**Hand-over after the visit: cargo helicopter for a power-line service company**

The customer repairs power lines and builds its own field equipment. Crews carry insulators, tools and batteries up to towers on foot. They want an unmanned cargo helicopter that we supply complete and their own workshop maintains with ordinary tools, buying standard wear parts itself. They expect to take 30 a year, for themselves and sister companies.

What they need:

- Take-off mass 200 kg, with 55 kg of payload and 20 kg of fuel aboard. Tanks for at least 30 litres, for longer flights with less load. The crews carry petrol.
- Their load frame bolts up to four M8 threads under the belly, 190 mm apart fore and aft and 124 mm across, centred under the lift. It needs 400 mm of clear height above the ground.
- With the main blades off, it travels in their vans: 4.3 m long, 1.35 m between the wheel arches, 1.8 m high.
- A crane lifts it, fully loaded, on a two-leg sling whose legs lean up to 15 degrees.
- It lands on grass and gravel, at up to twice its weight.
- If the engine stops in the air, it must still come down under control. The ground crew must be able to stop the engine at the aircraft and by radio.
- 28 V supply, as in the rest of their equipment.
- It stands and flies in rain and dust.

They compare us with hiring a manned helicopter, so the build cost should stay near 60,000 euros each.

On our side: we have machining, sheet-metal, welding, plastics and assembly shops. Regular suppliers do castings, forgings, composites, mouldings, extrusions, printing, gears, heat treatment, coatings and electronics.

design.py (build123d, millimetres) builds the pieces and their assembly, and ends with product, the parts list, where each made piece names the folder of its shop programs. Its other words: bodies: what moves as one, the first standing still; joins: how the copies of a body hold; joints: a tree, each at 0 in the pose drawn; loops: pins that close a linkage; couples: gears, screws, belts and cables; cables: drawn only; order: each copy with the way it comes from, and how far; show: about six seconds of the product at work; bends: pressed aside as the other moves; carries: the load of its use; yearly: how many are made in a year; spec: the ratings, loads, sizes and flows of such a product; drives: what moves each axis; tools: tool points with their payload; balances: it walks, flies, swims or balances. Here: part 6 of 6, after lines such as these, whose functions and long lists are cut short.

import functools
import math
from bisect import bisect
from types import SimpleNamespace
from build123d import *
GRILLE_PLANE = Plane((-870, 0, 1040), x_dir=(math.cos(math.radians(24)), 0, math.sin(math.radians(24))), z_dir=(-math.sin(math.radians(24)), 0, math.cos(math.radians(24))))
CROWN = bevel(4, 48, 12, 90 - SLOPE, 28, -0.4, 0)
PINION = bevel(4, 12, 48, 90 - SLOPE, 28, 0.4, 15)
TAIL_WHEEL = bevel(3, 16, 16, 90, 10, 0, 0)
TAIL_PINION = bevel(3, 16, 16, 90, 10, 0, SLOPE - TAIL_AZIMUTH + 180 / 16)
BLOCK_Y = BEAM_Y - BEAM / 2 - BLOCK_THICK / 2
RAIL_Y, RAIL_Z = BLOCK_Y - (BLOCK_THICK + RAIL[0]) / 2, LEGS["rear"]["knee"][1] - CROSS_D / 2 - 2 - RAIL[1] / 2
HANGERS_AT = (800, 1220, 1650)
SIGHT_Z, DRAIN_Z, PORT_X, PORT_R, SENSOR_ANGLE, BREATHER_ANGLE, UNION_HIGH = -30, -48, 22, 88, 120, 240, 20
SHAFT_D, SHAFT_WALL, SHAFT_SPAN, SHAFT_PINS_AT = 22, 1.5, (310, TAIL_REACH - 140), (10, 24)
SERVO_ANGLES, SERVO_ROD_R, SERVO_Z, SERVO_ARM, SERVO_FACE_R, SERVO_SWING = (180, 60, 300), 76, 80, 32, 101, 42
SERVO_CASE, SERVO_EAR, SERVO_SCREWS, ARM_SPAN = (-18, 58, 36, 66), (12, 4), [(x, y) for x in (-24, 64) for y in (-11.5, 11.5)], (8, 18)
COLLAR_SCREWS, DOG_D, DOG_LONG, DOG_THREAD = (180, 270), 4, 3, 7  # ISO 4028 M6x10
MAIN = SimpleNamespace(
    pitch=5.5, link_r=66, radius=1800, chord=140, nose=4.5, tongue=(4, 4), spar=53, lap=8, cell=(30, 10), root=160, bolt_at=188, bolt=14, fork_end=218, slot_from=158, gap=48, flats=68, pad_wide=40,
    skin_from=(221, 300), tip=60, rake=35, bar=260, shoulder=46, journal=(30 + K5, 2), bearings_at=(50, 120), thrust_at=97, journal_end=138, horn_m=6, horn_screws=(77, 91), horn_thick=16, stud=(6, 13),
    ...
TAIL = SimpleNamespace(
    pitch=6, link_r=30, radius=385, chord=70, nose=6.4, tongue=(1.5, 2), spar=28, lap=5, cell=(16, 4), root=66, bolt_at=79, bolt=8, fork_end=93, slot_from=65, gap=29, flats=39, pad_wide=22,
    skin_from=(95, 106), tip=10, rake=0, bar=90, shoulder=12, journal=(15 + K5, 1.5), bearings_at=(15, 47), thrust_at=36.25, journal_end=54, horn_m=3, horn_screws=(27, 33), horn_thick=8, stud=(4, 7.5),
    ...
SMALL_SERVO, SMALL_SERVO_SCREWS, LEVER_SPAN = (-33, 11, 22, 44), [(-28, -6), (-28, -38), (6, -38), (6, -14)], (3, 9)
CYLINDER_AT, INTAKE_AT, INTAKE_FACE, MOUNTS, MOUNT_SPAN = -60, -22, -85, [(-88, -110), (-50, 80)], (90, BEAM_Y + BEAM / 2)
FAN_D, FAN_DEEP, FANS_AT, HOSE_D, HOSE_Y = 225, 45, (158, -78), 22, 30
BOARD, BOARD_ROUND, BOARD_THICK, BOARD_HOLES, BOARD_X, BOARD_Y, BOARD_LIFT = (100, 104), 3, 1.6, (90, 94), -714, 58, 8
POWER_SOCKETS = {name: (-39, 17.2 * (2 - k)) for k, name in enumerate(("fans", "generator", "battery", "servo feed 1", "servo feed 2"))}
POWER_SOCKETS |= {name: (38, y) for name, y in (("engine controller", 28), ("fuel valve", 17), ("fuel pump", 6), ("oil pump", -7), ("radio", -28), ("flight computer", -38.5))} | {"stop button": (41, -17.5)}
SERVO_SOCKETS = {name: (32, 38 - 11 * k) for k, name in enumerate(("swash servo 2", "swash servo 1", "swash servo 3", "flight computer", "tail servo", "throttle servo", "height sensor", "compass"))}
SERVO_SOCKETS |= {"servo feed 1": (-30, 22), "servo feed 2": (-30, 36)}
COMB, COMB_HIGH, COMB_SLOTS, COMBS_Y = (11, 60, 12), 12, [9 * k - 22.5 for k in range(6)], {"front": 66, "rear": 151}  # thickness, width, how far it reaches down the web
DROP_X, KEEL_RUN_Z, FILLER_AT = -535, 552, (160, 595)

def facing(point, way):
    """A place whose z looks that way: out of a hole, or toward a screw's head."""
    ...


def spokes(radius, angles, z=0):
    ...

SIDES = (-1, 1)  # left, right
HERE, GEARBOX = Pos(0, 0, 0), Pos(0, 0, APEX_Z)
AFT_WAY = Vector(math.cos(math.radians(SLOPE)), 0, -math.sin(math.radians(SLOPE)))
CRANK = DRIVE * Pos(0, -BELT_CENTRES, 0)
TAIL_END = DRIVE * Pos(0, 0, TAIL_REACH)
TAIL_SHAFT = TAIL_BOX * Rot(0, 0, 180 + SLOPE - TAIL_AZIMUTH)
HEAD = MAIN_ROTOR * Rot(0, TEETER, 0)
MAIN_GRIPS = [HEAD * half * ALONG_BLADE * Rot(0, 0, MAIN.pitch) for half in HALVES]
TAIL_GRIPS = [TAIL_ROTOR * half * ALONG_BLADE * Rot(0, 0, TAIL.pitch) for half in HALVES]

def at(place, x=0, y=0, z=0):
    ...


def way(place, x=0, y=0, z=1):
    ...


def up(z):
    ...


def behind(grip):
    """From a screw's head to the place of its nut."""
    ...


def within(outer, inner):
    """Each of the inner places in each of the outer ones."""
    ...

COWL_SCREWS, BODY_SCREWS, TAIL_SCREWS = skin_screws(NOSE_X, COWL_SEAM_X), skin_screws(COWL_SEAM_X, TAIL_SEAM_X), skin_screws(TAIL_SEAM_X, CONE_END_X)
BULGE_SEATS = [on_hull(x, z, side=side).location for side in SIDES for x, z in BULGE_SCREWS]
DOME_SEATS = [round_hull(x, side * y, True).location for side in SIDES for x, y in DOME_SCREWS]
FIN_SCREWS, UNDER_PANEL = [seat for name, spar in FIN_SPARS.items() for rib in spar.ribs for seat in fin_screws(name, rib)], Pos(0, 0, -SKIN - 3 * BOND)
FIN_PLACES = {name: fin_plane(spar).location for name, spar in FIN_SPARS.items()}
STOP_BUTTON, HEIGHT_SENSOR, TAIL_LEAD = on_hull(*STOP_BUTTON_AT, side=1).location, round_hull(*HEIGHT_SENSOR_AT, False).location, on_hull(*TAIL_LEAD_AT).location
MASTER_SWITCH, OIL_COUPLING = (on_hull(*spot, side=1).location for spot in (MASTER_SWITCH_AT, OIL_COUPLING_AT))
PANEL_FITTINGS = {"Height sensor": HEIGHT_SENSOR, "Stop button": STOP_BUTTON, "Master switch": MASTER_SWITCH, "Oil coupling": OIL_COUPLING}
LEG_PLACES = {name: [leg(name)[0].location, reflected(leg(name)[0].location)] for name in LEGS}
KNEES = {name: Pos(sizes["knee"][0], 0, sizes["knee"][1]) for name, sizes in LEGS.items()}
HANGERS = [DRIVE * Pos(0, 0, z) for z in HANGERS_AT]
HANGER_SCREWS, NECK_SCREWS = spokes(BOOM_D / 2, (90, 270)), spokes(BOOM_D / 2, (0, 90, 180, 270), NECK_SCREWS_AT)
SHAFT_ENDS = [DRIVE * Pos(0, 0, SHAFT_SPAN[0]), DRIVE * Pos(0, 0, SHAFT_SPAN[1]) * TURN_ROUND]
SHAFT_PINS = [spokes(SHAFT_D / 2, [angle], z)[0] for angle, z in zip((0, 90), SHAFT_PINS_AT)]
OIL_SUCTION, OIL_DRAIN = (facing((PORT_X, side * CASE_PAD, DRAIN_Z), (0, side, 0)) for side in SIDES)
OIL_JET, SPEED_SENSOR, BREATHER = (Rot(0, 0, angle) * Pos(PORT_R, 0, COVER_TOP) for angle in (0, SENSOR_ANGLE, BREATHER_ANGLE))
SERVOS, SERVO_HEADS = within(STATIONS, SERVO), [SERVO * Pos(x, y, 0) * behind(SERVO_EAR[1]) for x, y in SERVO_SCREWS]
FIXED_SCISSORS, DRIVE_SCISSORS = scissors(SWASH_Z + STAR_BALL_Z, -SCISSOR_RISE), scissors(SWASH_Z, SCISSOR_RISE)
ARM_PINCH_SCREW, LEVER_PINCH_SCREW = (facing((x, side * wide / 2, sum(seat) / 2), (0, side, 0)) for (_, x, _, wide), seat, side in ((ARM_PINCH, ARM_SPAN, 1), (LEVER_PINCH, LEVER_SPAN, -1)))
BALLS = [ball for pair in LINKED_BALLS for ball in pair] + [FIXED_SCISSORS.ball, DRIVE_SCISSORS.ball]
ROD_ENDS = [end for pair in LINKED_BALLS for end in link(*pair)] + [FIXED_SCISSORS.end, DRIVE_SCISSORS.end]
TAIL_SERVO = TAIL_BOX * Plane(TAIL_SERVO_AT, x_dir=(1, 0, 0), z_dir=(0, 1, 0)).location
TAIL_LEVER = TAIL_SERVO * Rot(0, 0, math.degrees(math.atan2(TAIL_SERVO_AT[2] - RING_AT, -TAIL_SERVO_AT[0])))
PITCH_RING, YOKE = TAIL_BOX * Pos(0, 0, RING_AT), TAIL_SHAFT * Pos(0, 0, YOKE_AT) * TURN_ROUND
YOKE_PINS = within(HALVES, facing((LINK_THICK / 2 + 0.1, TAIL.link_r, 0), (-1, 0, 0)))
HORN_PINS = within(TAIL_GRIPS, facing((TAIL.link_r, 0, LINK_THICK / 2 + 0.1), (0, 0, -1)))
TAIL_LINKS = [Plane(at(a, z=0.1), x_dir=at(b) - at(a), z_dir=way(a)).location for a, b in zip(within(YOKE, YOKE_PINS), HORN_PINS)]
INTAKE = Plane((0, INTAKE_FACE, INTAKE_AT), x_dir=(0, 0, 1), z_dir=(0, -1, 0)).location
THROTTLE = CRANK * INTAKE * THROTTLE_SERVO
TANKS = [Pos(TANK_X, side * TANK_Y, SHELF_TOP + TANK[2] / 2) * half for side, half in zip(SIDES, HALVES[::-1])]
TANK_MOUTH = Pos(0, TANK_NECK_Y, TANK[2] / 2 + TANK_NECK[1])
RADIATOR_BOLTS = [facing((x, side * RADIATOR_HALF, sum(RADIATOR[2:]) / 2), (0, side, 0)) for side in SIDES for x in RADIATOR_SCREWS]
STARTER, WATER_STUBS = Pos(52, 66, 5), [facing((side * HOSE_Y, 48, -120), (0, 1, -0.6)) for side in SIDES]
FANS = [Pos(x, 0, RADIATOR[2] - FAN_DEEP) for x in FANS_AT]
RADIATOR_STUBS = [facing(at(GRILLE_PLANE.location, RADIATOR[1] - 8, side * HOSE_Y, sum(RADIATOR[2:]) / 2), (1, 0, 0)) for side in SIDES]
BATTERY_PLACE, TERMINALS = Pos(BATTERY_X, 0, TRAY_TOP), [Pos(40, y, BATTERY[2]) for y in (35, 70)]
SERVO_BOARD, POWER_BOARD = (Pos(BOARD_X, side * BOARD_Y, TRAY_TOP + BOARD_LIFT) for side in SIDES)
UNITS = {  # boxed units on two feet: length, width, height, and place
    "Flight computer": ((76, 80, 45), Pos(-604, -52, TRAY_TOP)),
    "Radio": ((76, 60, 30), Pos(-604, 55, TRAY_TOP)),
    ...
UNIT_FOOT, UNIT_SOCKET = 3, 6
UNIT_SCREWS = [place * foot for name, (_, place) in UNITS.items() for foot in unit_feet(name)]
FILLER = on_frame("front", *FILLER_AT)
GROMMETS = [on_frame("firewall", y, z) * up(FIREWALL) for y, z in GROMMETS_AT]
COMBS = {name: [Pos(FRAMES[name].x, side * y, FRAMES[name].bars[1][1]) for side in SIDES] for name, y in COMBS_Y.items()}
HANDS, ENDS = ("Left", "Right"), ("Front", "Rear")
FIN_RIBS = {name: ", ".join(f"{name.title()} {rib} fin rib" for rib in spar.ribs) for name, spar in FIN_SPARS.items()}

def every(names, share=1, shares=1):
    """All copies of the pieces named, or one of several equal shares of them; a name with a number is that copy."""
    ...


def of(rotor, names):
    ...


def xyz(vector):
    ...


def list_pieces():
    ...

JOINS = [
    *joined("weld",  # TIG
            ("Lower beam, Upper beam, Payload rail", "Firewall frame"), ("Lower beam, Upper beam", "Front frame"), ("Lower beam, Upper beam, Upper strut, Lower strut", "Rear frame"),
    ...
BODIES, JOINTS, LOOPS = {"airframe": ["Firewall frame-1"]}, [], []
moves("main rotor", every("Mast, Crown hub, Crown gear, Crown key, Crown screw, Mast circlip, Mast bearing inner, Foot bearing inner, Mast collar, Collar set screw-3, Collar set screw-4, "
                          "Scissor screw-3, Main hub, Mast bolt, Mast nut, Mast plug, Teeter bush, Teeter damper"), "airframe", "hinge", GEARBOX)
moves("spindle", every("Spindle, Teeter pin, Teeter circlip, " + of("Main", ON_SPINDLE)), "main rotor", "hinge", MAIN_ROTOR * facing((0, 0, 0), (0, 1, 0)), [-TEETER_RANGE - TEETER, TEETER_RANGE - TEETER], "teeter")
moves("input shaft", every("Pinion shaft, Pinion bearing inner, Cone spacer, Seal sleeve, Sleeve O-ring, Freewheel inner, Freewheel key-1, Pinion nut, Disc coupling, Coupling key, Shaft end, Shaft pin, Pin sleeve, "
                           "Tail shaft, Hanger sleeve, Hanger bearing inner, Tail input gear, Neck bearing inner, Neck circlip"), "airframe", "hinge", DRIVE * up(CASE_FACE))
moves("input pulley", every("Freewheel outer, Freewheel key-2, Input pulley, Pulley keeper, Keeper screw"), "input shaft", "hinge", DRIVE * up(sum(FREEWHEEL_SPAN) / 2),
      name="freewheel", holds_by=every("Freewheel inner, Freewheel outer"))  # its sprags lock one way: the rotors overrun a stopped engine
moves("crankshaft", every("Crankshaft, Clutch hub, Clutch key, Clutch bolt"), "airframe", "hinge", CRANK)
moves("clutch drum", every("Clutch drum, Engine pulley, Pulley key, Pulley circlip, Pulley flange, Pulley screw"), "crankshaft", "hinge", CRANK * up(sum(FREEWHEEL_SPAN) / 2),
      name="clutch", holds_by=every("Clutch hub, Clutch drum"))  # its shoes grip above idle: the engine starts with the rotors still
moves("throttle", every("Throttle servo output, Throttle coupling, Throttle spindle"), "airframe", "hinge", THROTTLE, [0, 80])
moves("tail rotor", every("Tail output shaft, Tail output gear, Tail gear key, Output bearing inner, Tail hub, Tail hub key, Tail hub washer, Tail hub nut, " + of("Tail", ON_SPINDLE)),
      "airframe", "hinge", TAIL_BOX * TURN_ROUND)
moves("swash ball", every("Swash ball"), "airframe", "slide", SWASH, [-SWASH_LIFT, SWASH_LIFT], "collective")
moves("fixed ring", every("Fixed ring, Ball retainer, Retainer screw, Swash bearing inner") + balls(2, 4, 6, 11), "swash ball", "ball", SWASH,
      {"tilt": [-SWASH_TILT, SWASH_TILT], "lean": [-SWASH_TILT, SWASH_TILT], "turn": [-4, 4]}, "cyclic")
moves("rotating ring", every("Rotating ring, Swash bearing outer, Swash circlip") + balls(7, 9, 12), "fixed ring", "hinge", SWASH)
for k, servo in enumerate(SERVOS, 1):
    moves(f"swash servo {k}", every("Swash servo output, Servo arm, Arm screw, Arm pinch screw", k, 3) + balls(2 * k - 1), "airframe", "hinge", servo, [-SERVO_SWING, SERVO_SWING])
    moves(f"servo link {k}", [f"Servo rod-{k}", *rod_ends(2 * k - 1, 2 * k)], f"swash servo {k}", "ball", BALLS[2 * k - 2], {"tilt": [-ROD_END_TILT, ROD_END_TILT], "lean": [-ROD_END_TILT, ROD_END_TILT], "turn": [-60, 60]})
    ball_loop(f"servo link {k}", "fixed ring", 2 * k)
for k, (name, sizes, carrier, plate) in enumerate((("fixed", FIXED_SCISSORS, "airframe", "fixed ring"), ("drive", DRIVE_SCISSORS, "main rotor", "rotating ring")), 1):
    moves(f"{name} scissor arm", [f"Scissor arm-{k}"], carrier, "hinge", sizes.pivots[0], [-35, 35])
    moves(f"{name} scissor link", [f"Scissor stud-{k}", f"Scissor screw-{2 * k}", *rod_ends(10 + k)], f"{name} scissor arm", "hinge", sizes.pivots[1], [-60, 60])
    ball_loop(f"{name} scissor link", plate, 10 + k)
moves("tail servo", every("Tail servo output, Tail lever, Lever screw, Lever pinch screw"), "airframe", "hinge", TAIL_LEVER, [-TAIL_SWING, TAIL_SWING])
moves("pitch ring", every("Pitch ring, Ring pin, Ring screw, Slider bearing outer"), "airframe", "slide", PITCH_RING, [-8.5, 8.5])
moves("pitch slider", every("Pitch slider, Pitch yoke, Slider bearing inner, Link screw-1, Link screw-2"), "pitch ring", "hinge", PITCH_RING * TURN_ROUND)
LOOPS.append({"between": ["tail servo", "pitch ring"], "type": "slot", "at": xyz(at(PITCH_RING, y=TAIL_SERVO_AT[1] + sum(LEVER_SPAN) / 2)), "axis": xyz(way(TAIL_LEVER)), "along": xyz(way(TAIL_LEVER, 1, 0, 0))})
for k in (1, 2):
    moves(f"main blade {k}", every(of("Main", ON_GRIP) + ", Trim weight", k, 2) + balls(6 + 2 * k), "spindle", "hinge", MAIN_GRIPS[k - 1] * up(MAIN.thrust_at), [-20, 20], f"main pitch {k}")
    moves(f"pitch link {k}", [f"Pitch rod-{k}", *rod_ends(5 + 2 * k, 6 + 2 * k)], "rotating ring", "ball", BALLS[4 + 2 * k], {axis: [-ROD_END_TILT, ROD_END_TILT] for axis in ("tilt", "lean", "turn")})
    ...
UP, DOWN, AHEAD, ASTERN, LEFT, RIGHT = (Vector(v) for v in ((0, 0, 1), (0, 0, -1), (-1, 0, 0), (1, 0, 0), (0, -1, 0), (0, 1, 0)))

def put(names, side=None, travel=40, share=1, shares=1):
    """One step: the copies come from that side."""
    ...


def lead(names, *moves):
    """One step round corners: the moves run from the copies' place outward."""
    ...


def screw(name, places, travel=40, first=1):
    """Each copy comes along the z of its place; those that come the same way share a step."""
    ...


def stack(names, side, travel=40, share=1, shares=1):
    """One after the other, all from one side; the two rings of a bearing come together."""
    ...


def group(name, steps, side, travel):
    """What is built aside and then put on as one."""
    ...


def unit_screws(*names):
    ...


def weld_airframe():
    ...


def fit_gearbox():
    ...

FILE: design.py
def fit_engine():
    below = way(CRANK * INTAKE)
    pulley = put("Engine pulley") + stack("Pulley flange, Pulley screw", -AFT_WAY, 30, 1, 2)
    engine = put("Engine, Crankshaft") + put("Clutch key", RIGHT) + put("Clutch hub, Clutch drum", AFT_WAY, 80) + put("Clutch bolt", AFT_WAY, 120) + put("Pulley key", RIGHT)
    engine += group("engine pulley", pulley, AFT_WAY, 90) + put("Pulley circlip", AFT_WAY)
    engine += put("Throttle bracket", below) + put("Throttle body, Throttle spindle", below) + put("Throttle screw", below, 70) + put("Throttle coupling", AFT_WAY, 20)
    engine += put("Throttle servo, Throttle servo output", AFT_WAY, 90) + put("Small servo screw", below, 50, 2, 2) + put("Air filter", below)
    steps = group("engine", engine, LEFT, 640) + put("Belt", AFT_WAY, 90) + stack("Pulley flange, Pulley screw", AFT_WAY, 30, 2, 2)
    for k, out in enumerate((LEFT, RIGHT), 1):
        exhaust = put(f"Silencer shell-{k}") + stack("Exhaust header, Silencer stay", -out, 70, k, 2) + put(f"Tailpipe-{k}", out)
        exhaust += put(f"Exhaust flange-{k}, Silencer cap-{2 * k - 1}", -AFT_WAY, 100) + put(f"Silencer cap-{2 * k}", AFT_WAY) + [{"put": [f"{name}-{k}"], "in_place": "tied"} for name in ("Header wrap", "Silencer jacket")]
        plate = put(f"Side plate-{k}") + put(f"Jack block-{k}", -out) + put("Jack bolt", out, 40, k, 2) + stack("Jack nut, Jack screw", -below, 50, k, 2)
        steps += put("Engine spacer", out, 260, k, 2) + group(f"side plate {k}", plate, out, 260) + stack("Side bolt, Mount washer, Mount screw", out, 260, k, 2)
        nuts = every("Side nut", k, 2)
        steps += lead(", ".join(nuts[:6]), out * -15, DOWN * 200) + lead(", ".join(nuts[6::2]), out * -25, UP * 350) + lead(nuts[7], out * -45, AHEAD * 190, UP * 350)
        steps += group(f"exhaust {k}", exhaust, out, 220) + put("Exhaust screw", AFT_WAY, 40, k, 2) + lead(f"Stay screw-{k}", out * -60, DOWN * 400)
    return steps


def fit_equipment():
    top = way(GRILLE_PLANE.location)
    steps = put("Fuel pump, Fuel valve, Satellite aerial", AHEAD) + lead(unit_screws("Fuel pump", "Fuel valve", "Satellite aerial"), AHEAD * 85, LEFT * 450)
    steps += put("Fuel coupling", AHEAD) + put("Panel nut-5", ASTERN) + put("Fuel tank-1", LEFT, 280) + put("Fuel tank-2", RIGHT, 280) + put("Tank cap", UP) + [{"put": every("Tank strap"), "in_place": "threaded"}]
    tray = put("Avionics tray") + put("Board spacer, Flight computer, Radio, Battery", UP) + put("Power board, Servo board", UP) + put("Board screw", UP) + screw("Unit screw", UNIT_SCREWS[:4])
    steps += put("Tray isolator", UP) + stack("Isolator washer, Isolator screw", DOWN) + [{"group": "avionics", "steps": tray + [{"put": ["Battery strap-1"], "in_place": "threaded"}]}]
    steps += lead("@avionics", UP * 10, AHEAD * 420) + put("Tray screw", UP)
    return steps + put("Radiator", top, 160) + screw("Radiator screw", within(GRILLE_PLANE.location, RADIATOR_BOLTS))


def fit_boom():
    shaft = put("Tail shaft")
    for k, travel in enumerate((SHAFT_SPAN[1] + 20 - z for z in HANGERS_AT), 1):
        shaft += group(f"hanger {k}", put(f"Hanger-{k}") + stack(f"Hanger bearing-{k}", AFT_WAY) + put(f"Hanger sleeve-{k}", -AFT_WAY), AFT_WAY, travel)
    for k, out in enumerate((-AFT_WAY, AFT_WAY), 1):
        shaft += put(f"Shaft end-{k}", out) + screw("Shaft pin", within(SHAFT_ENDS[k - 1], SHAFT_PINS), first=2 * k - 1) + put(f"Pin sleeve-{k}", out, 70)
        shaft += put(f"Coupling key-{2 * k}", RIGHT) + put(f"Disc coupling-{k}", out)
    wheel = put("Tail input gear") + stack("Neck bearing-1", -AFT_WAY, 90)  # a tube presses on the inner ring
    neck = put("Tail neck") + stack("Neck O-ring, Neck seal", AFT_WAY, 90) + group("tail input", wheel, AFT_WAY, 90)  # a split collar behind the gear presses on the outer ring
    neck += stack("Neck bearing-2, Neck circlip", -AFT_WAY) + put("Coupling key-3", RIGHT)
    output = put("Tail output shaft") + put("Tail gear key", way(TAIL_SHAFT, 1, 0, 0)) + put("Tail output gear", RIGHT)
    box = put("Tail case") + put("Tail oil plug", AFT_WAY) + group("neck", neck, -AFT_WAY, 80)
    box += group("open cap", put("Open cap") + stack("Output bearing-1", RIGHT) + put("Guide pin", LEFT), LEFT, 30) + put("Cap screw", LEFT, 60, 1, 2)
    box += group("tail output", output, RIGHT, 200) + group("closed cap", put("Closed cap") + stack("Output bearing-2", LEFT), RIGHT, 30) + put("Cap screw", RIGHT, 40, 2, 2)
    box += put("Output seal", LEFT, 120)  # last: while the shaft is pressed in, a tube through the seal's bore backs the inner ring
    boom = put("Boom tube") + put("Boom flange", AHEAD) + put("Middle former", AFT_WAY, 900) + put("Tail former", AFT_WAY, 400)
    for name, place in FIN_PLACES.items():
        boom += stack(f"{name.title()} fin spar, {FIN_RIBS[name]}", way(place, 1, 0, 0), 400)
    boom += screw("Fin insert", FIN_SCREWS, 15) + put("Compass", AHEAD) + put(unit_screws("Compass"), AHEAD) + group("tail shaft", shaft, AFT_WAY, 1930) + screw("Hanger screw", within(HANGERS, HANGER_SCREWS))
    boom += group("tail gearbox", box, AFT_WAY, 80) + screw("Neck screw", within(TAIL_END, NECK_SCREWS))
    steps = put("Boom frame", ASTERN) + group("boom", boom, AFT_WAY, 560) + put("Boom dowel", ASTERN) + stack(", ".join(every("Boom bolt")), ASTERN)
    return steps + [step for k, out in enumerate((LEFT, RIGHT, LEFT, RIGHT, DOWN, UP), 1) for step in lead(f"Boom nut-{k}", AHEAD * 30, out * 450)]  # between the struts


def build_link(rod, lower):
    along = way(ROD_ENDS[lower - 1])
    return put(rod) + [step for k, side in ((lower, -along), (lower + 1, along)) for step in put(f"Lock nut-{k}", side) + put(f"Rod end-{k}, Rod end ball-{k}", side)]


def ball_bolt(number):
    return put(f"Rod end bolt-{number}", way(BALLS[number - 1]), 30)


def fit_scissors(k, sizes):
    arm = put(f"Scissor stud-{k}") + put(f"Lock nut-{10 + k}", way(sizes.stud)) + put(f"Rod end-{10 + k}, Rod end ball-{10 + k}", way(sizes.stud))
    return group(f"scissors {k}", arm + stack(f"Scissor arm-{k}, Scissor screw-{2 * k}", RIGHT), ASTERN, 80) + put(f"Scissor screw-{2 * k - 1}", RIGHT, 25)


def fit_controls():
    steps = put("Guide collar", UP, 270) + screw("Collar set screw", spokes(0, COLLAR_SCREWS), 15) + fit_scissors(1, FIXED_SCISSORS) + stack("Servo bracket, Bracket screw", UP, 360)
    for k, servo in enumerate(SERVOS, 1):
        unit = put("Swash servo, Swash servo output", None, 0, k, 3) + stack("Servo arm, Arm screw", way(servo), 30, k, 3) + put(f"Arm pinch screw-{k}", way(servo * ARM_PINCH_SCREW))
        unit += group(f"servo link {k}", build_link(f"Servo rod-{k}", 2 * k - 1), way(servo), 30) + ball_bolt(2 * k - 1)
        steps += group(f"servo {k}", unit, UP, 330) + put("Servo screw", -way(servo), 20, k, 3)
    turning = put("Rotating ring") + stack("Swash bearing, Swash circlip", DOWN)
    plate = put("Fixed ring") + put("Swash ball", UP) + group("rotating ring", turning, UP, 50) + stack("Ball retainer, Retainer screw", UP)
    steps += group("swashplate", plate, UP, 220) + ball_bolt(2) + ball_bolt(4) + ball_bolt(6) + put("Mast collar", UP, 120) + screw("Collar set screw", spokes(0, COLLAR_SCREWS), 20, 3)
    steps += fit_scissors(2, DRIVE_SCISSORS) + ball_bolt(11) + ball_bolt(12)
    for k in (1, 2):
        steps += group(f"pitch link {k}", build_link(f"Pitch rod-{k}", 5 + 2 * k), UP, 200) + ball_bolt(5 + 2 * k)
    return steps + put("Engine controller", UP, 260) + put(unit_screws("Engine controller"), ASTERN)

def fit_skins():
    """Cowl, bulges, dome and the right tail skin come off for service; a body skin comes off only after its landing gear and hoist post."""
    steps = []
    for hand, out in zip(HANDS, (LEFT, RIGHT)):
        skin = put(f"{hand} body skin")
        skin += [step for n, (name, place) in enumerate(PANEL_FITTINGS.items(), 1) if at(place).Y * out.Y > 0 for step in put(name, way(place), 50) + put(f"Panel nut-{n}", -way(place), 50)]
        skin += [step for n, place in enumerate(BULGE_SEATS + DOME_SEATS, 1) if at(place).Y * out.Y > 0 for step in put(f"Anchor nut-{n}", -way(place))]
        steps += group(f"{hand.lower()} flank", skin, out, 380) + put(f"{hand} tail skin", out, 300)
    steps += stack("Hoist post, Lifting eye", UP, 320) + [{"put": [f"Hoist nut-{k}"], "path": [[0, 0, -55], [0, side * 220, 0]]} for k, side in enumerate(SIDES, 1)]
    cowl = put("Grille") + put("Left cowl", LEFT, 150) + stack("Inlet baffle, Avionics roof, Avionics wall, Right cowl", RIGHT, 280)
    steps += [{"group": "cowl", "steps": cowl}] + lead("@cowl", AHEAD * 30, GRILLE_PLANE.x_dir * -600)
    steps += put("Tail grommet", way(TAIL_LEAD), 20) + put("Left bulge", LEFT, 160) + put("Right bulge", RIGHT, 160) + put("Mast dome", UP, 260)
    for name, places in (("Body", BODY_SCREWS), ("Tail skin", TAIL_SCREWS), ("Fin", FIN_SCREWS), ("Cowl", COWL_SCREWS), ("Bulge", BULGE_SEATS), ("Dome", DOME_SEATS)):
        steps += screw(f"{name} screw", places, 15)
    return steps


def fit_legs():
    steps = stack("Front cross tube, Rear cross tube", LEFT, 620)
    for k, (hand, out) in enumerate(zip(HANDS, (LEFT, RIGHT))):
        gear = put(f"{hand} skid")
        for n, end in ((1, "Rear"), (0, "Front")):
            place, name = LEG_PLACES[end.lower()][k], f"{end} {hand.lower()}"
            along, across, outward = way(place, 1, 0, 0), way(place, 0, 1, 0), way(place) * -out.Y
            gear += group(f"{name.lower()} spar", put(f"{name} spar") + put(f"{end} leg rib-{k + 1}", -along, 380), along, 130)
            gear += put(f"Skid bolt-{2 * n + k + 1}", across, 60) + put(f"Skid nut-{2 * n + k + 1}", -across) + put(f"{name} outer fairing", outward, 80) + lead(f"{name} inner fairing", *([outward * -80] if n else [outward * -44, AHEAD * 400]))
        steps += group(f"{hand.lower()} landing gear", gear, out, 380)
    return steps + put("Leg bolt", DOWN, 280)


def fit_blade(rotor, sizes, grip, k):
    out, ahead, over = way(grip), way(grip, 1, 0, 0), way(grip, 0, 1, 0)
    holder = put(f"{rotor} grip-{k}") + stack(f"{rotor} grip bearing-{2 * k - 1}", -out)
    blade = put(f"{rotor} blade spar-{k}") + put(f"{rotor} root bar-{k}", -out, sizes.bar + 20) + put(f"{rotor} nose bar-{k}", ahead) + put(f"{rotor} blade core-{k}", -ahead)
    blade += put(of(rotor, f"blade skin-{2 * k - 1}, root pad-{2 * k - 1}"), -over) + put(of(rotor, f"blade skin-{2 * k}, root pad-{2 * k}"), over)
    blade += group(f"blade tip {k}", put(f"Main blade tip-{k}") + put(f"Trim weight-{k}", -out, 70), out, 40) if sizes is MAIN else put(f"Tail blade tip-{k}", out)
    steps = put(f"{rotor} fillet ring-{k}", out, 110) + group(f"{rotor.lower()} grip {k}", holder, out, 140)
    steps += stack(of(rotor, f"thrust bearing-{k}, backing ring-{k}, grip bearing-{2 * k}, thrust washer-{k}, spindle bolt-{k}"), out, 130)
    weights = put(f"Pitch weight-{2 * k - 1}", over, 10) + put(f"Pitch weight-{2 * k}", -over, 10) if sizes is TAIL else []
    return steps + group(f"{rotor.lower()} blade {k}", blade, out, 80) + weights + put(f"{rotor} root bolt-{k}", over, 110) + put(f"{rotor} root nut-{k}", -over)


def fit_horns(rotor, grips):
    return [step for k, grip in enumerate(grips, 1) for step in stack(of(rotor, "pitch horn, horn screw"), way(grip, 1, 0, 0), 60, k, 2)]


def fit_tail_rotor():
    over = way(TAIL_LEVER)
    servo = put("Tail servo plate") + put("Tail servo, Tail servo output", LEFT) + put("Small servo screw", LEFT, 40, 1, 2)
    slider = put("Pitch ring") + put("Ring pin", over) + stack("Slider bearing, Ring screw", LEFT) + put("Pitch slider", RIGHT) + put("Pitch yoke", LEFT)
    rotor = put("Tail hub") + fit_blade("Tail", TAIL, TAIL_GRIPS[0], 1) + fit_blade("Tail", TAIL, TAIL_GRIPS[1], 2)
    steps = group("tail servo", servo, LEFT, 120) + put("Plate screw", LEFT, 120) + group("pitch slider", slider, LEFT, 110) + stack("Tail lever, Lever screw", over, 15)
    steps += put("Lever pinch screw", way(TAIL_LEVER * LEVER_PINCH_SCREW)) + put("Tail hub key", way(TAIL_SHAFT, 1, 0, 0)) + group("tail rotor", rotor, LEFT, 60) + stack("Tail hub washer, Tail hub nut", LEFT)
    return steps + fit_horns("Tail", TAIL_GRIPS) + screw("Tail pitch link", TAIL_LINKS, 10) + screw("Link screw", within(YOKE, YOKE_PINS) + HORN_PINS, 15)


def fit_main_rotor():
    head = put("Main hub") + lead("Teeter bush-1", RIGHT * 27, ASTERN * 80) + lead("Teeter bush-2", LEFT * 27, ASTERN * 80) + put("Spindle", way(HEAD, 1, 0, 0), 200)
    head += stack("Teeter pin, Teeter circlip-1", LEFT, 100) + put("Teeter circlip-2", RIGHT) + put("Teeter damper-1", ASTERN, 130) + put("Teeter damper-2", AHEAD, 130)
    head += fit_blade("Main", MAIN, MAIN_GRIPS[0], 1) + fit_blade("Main", MAIN, MAIN_GRIPS[1], 2)
    steps = group("main rotor", head, UP, 110) + put("Mast bolt", ASTERN, 90) + put("Mast nut", AHEAD)
    return steps + fit_horns("Main", MAIN_GRIPS) + ball_bolt(8) + ball_bolt(10)


# ---------------------------------------------------------------- cables and hoses


def cable(d, colour, *corners, bend=4):
    """A run through corners, each bent to so many diameters."""
    corners = [Vector(corner) for corner in corners]
    runs = [(b - a).normalized() for a, b in zip(corners, corners[1:])]
    marks = [(corners[0], runs[0])]
    for corner, a, b in zip(corners[1:], runs, runs[1:]):
        cut = max(bend * d * math.tan(math.radians(a.get_angle(b)) / 2), d)
        marks += [(corner - a * cut, a), (corner + b * cut, b)]
    return {"d": d, "finish": f"{colour} rubber", "through": [["airframe", xyz(point), xyz(run)] for point, run in [*marks, (corners[-1], runs[-1])]]}


def out_of(place, straight=30):
    return [at(place), at(place, z=straight)]


def into(place, straight=30):
    return out_of(place, straight)[::-1]


def power(name, aside=0):
    return POWER_BOARD * Pos(*POWER_SOCKETS[name], BOARD_THICK) * Pos(0, aside, 0)


def hub(name):
    return SERVO_BOARD * Pos(*SERVO_SOCKETS[name], BOARD_THICK)


def socket(unit, aside=0):
    (_, _, high), place = UNITS[unit]
    return place * Pos(aside, 0, high + UNIT_SOCKET)


def comb(frame, side, slot, before=22, after=45):
    """Through a slot of a cable comb, counted from the middle of the aircraft outward."""
    place = COMBS[frame][side > 0] * Pos(0, side * COMB_SLOTS[slot], COMB_HIGH)
    return [at(place, x=x) for x in (-before, after) if x]


def over_tanks(side, slot, to_x=-172):
    """Through the front comb, and through the firewall, three to a grommet."""
    number = (5 + slot // 3) if side > 0 else (4 - slot // 3)
    aside, above = ((-5, -3), (0, 5), (5, -3))[slot % 3]
    return [*comb("front", side, slot), *grommet(number, side * aside, above, to_x)]


def under_tanks(y, z):
    """Down behind the avionics tray, and aft through the front frame's lowest window."""
    return [(DROP_X, y, z), (DROP_X, y, KEEL_RUN_Z), (-460, y, KEEL_RUN_Z)]


def grommet(number, aside, above, to_x):
    spot = at(GROMMETS[number]) + Vector(0, aside, above)
    return [(x, spot.Y, spot.Z) for x in (-360, to_x)]


GLANDS = [servo * Pos(SERVO_CASE[1] - 18, 0, 0) * behind(SERVO_CASE[3] + 8) for servo in SERVOS]
SMALL_GLAND = facing((SMALL_SERVO[0] - 5, 0, -SMALL_SERVO[3] / 2), (-1, 0, 0))
POLES, STARTER_POSTS = within(BATTERY_PLACE, TERMINALS), [CRANK * STARTER * spokes(30, [-45], z)[0] for z in (36, 18)]
VALVE, PUMP, OIL_PUMP, OIL_COOLER = (UNITS[name][1] for name in ("Fuel valve", "Fuel pump", "Oil pump", "Oil cooler"))
SWITCH_POSTS = [MASTER_SWITCH * facing((side * 10.5, 0, z), (side, 0, 0)) for side, z in ((-1, -22), (-1, -34), (1, -34))]
OIL_HOSES = within(within(GEARBOX, [OIL_SUCTION, OIL_DRAIN, OIL_JET]), up(UNION_HIGH))
CABLES = [
    # the battery through the master switch to the power board and the starter; the generator to the power board; two feeds from there to the servo board
    cable(8, "red", at(POLES[0], 8, 0, 4.5), (-600, 35, 804), *under_tanks(45, 804)[:2], (-495, 60, KEEL_RUN_Z), *into(SWITCH_POSTS[0], 50), bend=3),
    cable(6, "red", *out_of(power("battery", -3.6), 110), *under_tanks(30, 755)[:2], (-495, 40, KEEL_RUN_Z), *into(SWITCH_POSTS[1], 35)),
    cable(6, "black", *out_of(POLES[1] * up(8), 24), *into(power("battery", 3.6), 187), bend=3),
    cable(8, "orange", *out_of(power("generator"), 125), *under_tanks(78.5, 769), *grommet(2, 5, 0, -168), (-168, 65, 735), *into(CRANK * spokes(64, [-45], -143)[0])),
    cable(8, "red", *out_of(SWITCH_POSTS[2], 25), (-320, 57, 590.5), grommet(2, -3, -4.5, 15)[1], *into(STARTER_POSTS[0], 38), bend=3),
    cable(8, "black", at(POLES[1], 8, 0, 4.5), *under_tanks(70, 804), *grommet(2, -3, 4.5, -3), *into(STARTER_POSTS[1], 38)),
    *(cable(7, "red", *out_of(power(feed), high), *into(hub(feed), high), bend=3) for feed, high in (("servo feed 1", 66), ("servo feed 2", 50))),
    # what the power board feeds
    cable(7, "red", *out_of(power("fans"), 140), (DROP_X, 0, 950), (DROP_X, 0, 1062), at(GRILLE_PLANE.location * FANS[0], FAN_D / 2, 0, 15), bend=3),
    cable(5, "red", *out_of(power("engine controller"), 190), *over_tanks(1, 1), (-140, 100, 1130), *into(socket("Engine controller", 22), 42)),
    cable(4, "red", *out_of(power("fuel valve"), 100), *under_tanks(61, 744), *into(socket("Fuel valve"), 80)),
    cable(4, "red", *out_of(power("fuel pump"), 100), *under_tanks(2, 744), *into(socket("Fuel pump"), 80)),
    cable(4, "red", *out_of(power("oil pump"), 100), *under_tanks(-64, 744), *grommet(0, 0, -6, 230), *into(socket("Oil pump"), 45)),
    cable(4, "yellow", *out_of(power("stop button"), 190), *over_tanks(1, 5), (-80, 198, 985), (200, 198, 985), *comb("rear", 1, 2), *into(STOP_BUTTON * behind(30), 22)),
    cable(4, "red", *out_of(power("radio"), 55), *into(socket("Radio", -14))),
    cable(4, "red", *out_of(power("flight computer"), 70), *into(socket("Flight computer", -12))),
    # the flight computer's lines
    cable(4, "grey", *out_of(socket("Flight computer", -20)), *into(hub("flight computer"), 70)),
    cable(4, "grey", *out_of(socket("Flight computer", 4)), *into(socket("Radio", 4), 45)),
    cable(4, "grey", *out_of(socket("Flight computer", 12), 150), *over_tanks(-1, 1), (-140, -100, 1130), *into(socket("Engine controller", -22), 42)),
    cable(4, "grey", *out_of(socket("Flight computer", 20), 150), *over_tanks(1, 0, -160), (-140, 70, 1112), *into(GEARBOX * SPEED_SENSOR * up(20), 26)),
    cable(4, "black", *out_of(socket("Flight computer", -4), 150), *over_tanks(-1, 2), (-80, -166, 992), (-30, -188, 992), (200, -188, 992), (280, -120, 1120), *into(socket("Satellite aerial"), 38)),
    # power and CAN from the servo board
    cable(6, "black", *out_of(hub("swash servo 1"), 190), *over_tanks(-1, 0, -160), (-196, -55, 1075), *into(GLANDS[0], 21), bend=3),
    cable(6, "black", *out_of(hub("swash servo 2"), 190), *over_tanks(1, 3), (-80, 181, 985), (95, 181, 985), *into(GLANDS[1])),
    cable(6, "black", *out_of(hub("swash servo 3"), 190), *over_tanks(-1, 3), (-80, -178, 985), (109, -178, 985), *into(GLANDS[2])),
    cable(5, "black", *out_of(hub("tail servo"), 190), *over_tanks(-1, 4), (-83, -196, 985), (200, -196, 985), *comb("rear", -1, 2), (520, -125, 900), (660, -12, 800), (1300, -4, 774), (1830, 0, 783),
          (1950, -34, 790), at(TAIL_LEAD) + Vector(-8, 9, 0), at(TAIL_LEAD) + Vector(12, -12, 0), *into(TAIL_SERVO * SMALL_GLAND, 14)),
    cable(5, "black", *out_of(hub("throttle servo"), 85), *under_tanks(-75, 729), *grommet(0, 4, 0, 15), (15, 45, 625), *into(THROTTLE * SMALL_GLAND, 28)),
    cable(4, "grey", *out_of(hub("height sensor"), 85), *under_tanks(-86, 729), *grommet(0, -4, 0, 270), (320, -45, 650), (410, -40, 650), *into(HEIGHT_SENSOR * behind(22), 20)),
    cable(4, "grey", *out_of(hub("compass"), 190), *over_tanks(-1, 5), (-86, -204, 985), (200, -204, 985), *comb("rear", -1, 3), (530, -132, 903), (665, -18, 808), *into(socket("Compass"), 200)),
    # the engine's loom and its two ignition leads, all behind the firewall
    cable(7, "black", *out_of(socket("Engine controller"), 28), (-150, 55, 1140), (-160, 55, 1060), (-165, 0, 1020), *into(CRANK * spokes(64, [90], -147)[0], 20), bend=3),
    *(cable(6, "red", *out_of(socket("Engine controller", side * 36), 26), (-130, side * 175, 1120), (-82, side * 235, 1000), (-78, side * 235, 894),
            *into(CRANK * facing((side * 312, 11, CYLINDER_AT), (0, 1, 0)), 58)) for side in SIDES),
    # coolant, both ways between radiator and engine, and a branch through the oil cooler
    *(cable(HOSE_D, "blue", *out_of(top * up(35), 60), (-300, at(top).Y, at(CRANK * stub, z=123).Z), *into(CRANK * stub * up(50), 73), bend=3) for top, stub in zip(RADIATOR_STUBS, WATER_STUBS)),
    *(cable(10, "blue", *out_of(CRANK * facing((side * 100, -52, CYLINDER_AT), (0, -1, 0)), 125), (230, side * 80, 635), *into(OIL_COOLER * Pos(side * 62, 10, 44), 50)) for side in SIDES),
    # gear oil: from the sump through pump and cooler to the jet over the mesh, and from the sump to the filling coupling
    cable(10, "black", *out_of(OIL_HOSES[0], 42), (362, -150, 945), (362, -150, 700), (362, -135, 562), at(OIL_PUMP, -55, 0, 22), bend=3),
    cable(10, "black", *out_of(OIL_PUMP * Pos(45, 12, 42), 45), *into(OIL_COOLER * Pos(0, -13, 44), 43), bend=3),
    cable(10, "black", *out_of(OIL_COOLER * facing((60, -20, 24), (0, -1, 0)), 60), (360, 60, 1100), (150, 0, 1117), *into(OIL_HOSES[2], 35), bend=3),
    cable(10, "black", *out_of(OIL_HOSES[1], 42), *into(OIL_COUPLING * behind(26), 35), bend=3),
    # fuel: both tanks and the filling coupling to the valve's inlet block, on to the pump, and through the firewall to the injector
    *(cable(8, "black", *out_of(tank * TANK_MOUTH * up(24), 35), (-300, side * 227, 1005), (-300, side * 227, 618), (-304, side * 152, 540), *into(port, 48))
      for side, tank, port in zip(SIDES, TANKS, (VALVE * Pos(-20, 13, 40), VALVE * facing((35, 0, 22), (1, 0, 0))))),
    cable(8, "black", *out_of(FILLER * behind(26), 85), *into(VALVE * Pos(22, 13, 40), 105)),
    cable(8, "black", at(VALVE, -35, 0, 22), at(PUMP, 40, 0, 22)),
    cable(8, "black", *out_of(PUMP * Pos(-10, -13, 42), 36), at(GROMMETS[1], z=78), at(GROMMETS[1], z=-39), (-167, 0, 706), *into(CRANK * INTAKE * facing((-31, 0, 21), (-1, 0, 0)), 22)),
    # the tanks' vents, out through the belly
    *(cable(5, "grey", *out_of(tank * TANK_MOUTH * Pos(-18 * side, 0, 10), 40), *((-445, side * y, z) for y, z in ((229, 996), (229, 620), (190, 577), (20, 579))), *grommet(1, *spot, -172),
            *((at(KNEES["front"]).X, side * BLOCK_Y, z) for z in (530, 456))) for side, tank, spot in zip(SIDES, TANKS, ((0, -6.8), (6.8, 0)))),
]

# ---------------------------------------------------------------- product


def flying(turns, seconds, collective, fore=0, side=0, pedal=0, throttle=60):
    """A moment of the flight: the controller mixes collective and cyclic into the three servos' angles."""
    servos = {f"swash servo {k}": round(collective + fore * math.cos(math.radians(a)) + side * math.sin(math.radians(a)), 1) for k, a in enumerate(SERVO_ANGLES, 1)}
    return {"move": {"main rotor": 360 * turns, "tail servo": pedal, "throttle": throttle} | servos, "seconds": seconds, "steady": True}


product = {
    "name": "Unmanned cargo helicopter",
    "yearly": 30,
    "pieces": list_pieces(),
    "bodies": BODIES,
    "joins": JOINS,
    "joints": JOINTS,
    "loops": LOOPS,
    "couples": [
        {"follows": "input shaft", "drive": "main rotor", "ratio": CROWN.teeth / PINION.teeth, "between": ["Pinion shaft-1", "Crown gear-1"]},
        {"follows": "crankshaft", "drive": "input shaft", "between": ["Engine pulley-1", "Input pulley-1"], "belt": "Belt-1"},
        {"follows": "tail rotor", "drive": "input shaft", "ratio": TAIL_WHEEL.teeth / TAIL_PINION.teeth, "between": ["Tail output gear-1", "Tail input gear-1"]},
    ],
    "bends": [[damper, "Spindle-1"] for damper in every("Teeter damper")],
    "drives": [
        {"joint": "main rotor", "by": every("Engine, Crankshaft"), "rated": 290, "peak": 340, "speed": 6000},  # 35 and 41 kW, less generator, tail rotor and 4 % in belt and gears; hover takes 258 Nm at 200 kg, and 284 with full tanks and payload
        *({"joint": f"swash servo {k}", "by": every("Swash servo, Swash servo output", k, 3), "rated": 16, "peak": 28, "speed": 200} for k in (1, 2, 3)),
        {"joint": "tail servo", "by": every("Tail servo, Tail servo output"), "rated": 4, "peak": 7, "speed": 260},
        {"joint": "throttle", "by": every("Throttle servo, Throttle servo output"), "rated": 4, "peak": 7, "speed": 260},
    ],
    "tools": [{"on": "Payload rail-1", "at": [0, -RAIL_Y, RAIL_Z], "payload_kg": 55}],
    "carries": [{"on": every("Payload rail"), "newtons": 540}],
    "balances": True,  # it flies
    # Rails, all on the power board:
    #   main bus   28 V, 29 A rated and 36 A peak, from the generator (1000 W, 36 A, fuse 40 A) and, through the master switch, the battery (25.6 V 20 Ah, fuse 40 A), which it charges
    #   engine     28 V 3.6 A, from the main bus through the resting contact of relay K1: engine controller 1.8 A, fuel pump 1.5 A, fuel valve 0.3 A, each fused, each on a red cable
    #   cooling    28 V 17.1 A, from the main bus: radiator fans 15.7 A (fuse 25 A), oil pump 1.4 A (fuse 4 A), each on a red cable
    #   servos     28 V, 8 A rated and 15 A peak, from the main bus to the servo board by two feeds (fuses 20 A), of which either carries all; no relay lies in them
    #   avionics   28 V 0.8 A, from the main bus: flight computer and radio, each fused
    #   5 V 0.05 A for the compass comes from the servo board's converter; the flight computer feeds the rotor speed sensor and the aerial
    # Three swash servos (4 A peak), the tail and the throttle servo (1.3 A peak) hold their own drivers and encoders; each has a fused black cable with 28 V and CAN from the servo board.
    # Height sensor and compass hang on the same CAN bus, on grey cables. The engine controller drives injector, ignition and the starter's solenoid through the engine's loom.
    # The starter (60 A) hangs on the master switch; the battery's protection board is its only fuse.
    # The stop button (yellow cable), the radio's stop contact and the flight computer's lie side by side: each pulls K1 in, which cuts ignition, fuel pump and fuel valve.
    # As with a magneto's lead, a broken wire stops nothing, and the servos stay alive for autorotation. A turning rotor is stopped by radio, from outside its disc.
    # With the engine still, the master switch cuts everything. There is no brake.
    "cables": CABLES,
    "order": weld_airframe() + fit_gearbox() + fit_engine() + fit_equipment() + fit_boom() + fit_controls() + fit_skins() + fit_legs() + fit_tail_rotor() + fit_main_rotor(),
    "show": [
        flying(0.5, 1, -20, throttle=30), flying(1.5, 1, 20, pedal=8, throttle=80), flying(2.5, 1, 6, fore=14), flying(3.5, 1, 6, side=14, pedal=-8), flying(4.5, 1, 0, fore=-14), flying(5, 1, 0, throttle=0),
    ],
    "spec": {"grams": 120000, "volts": 28},
}
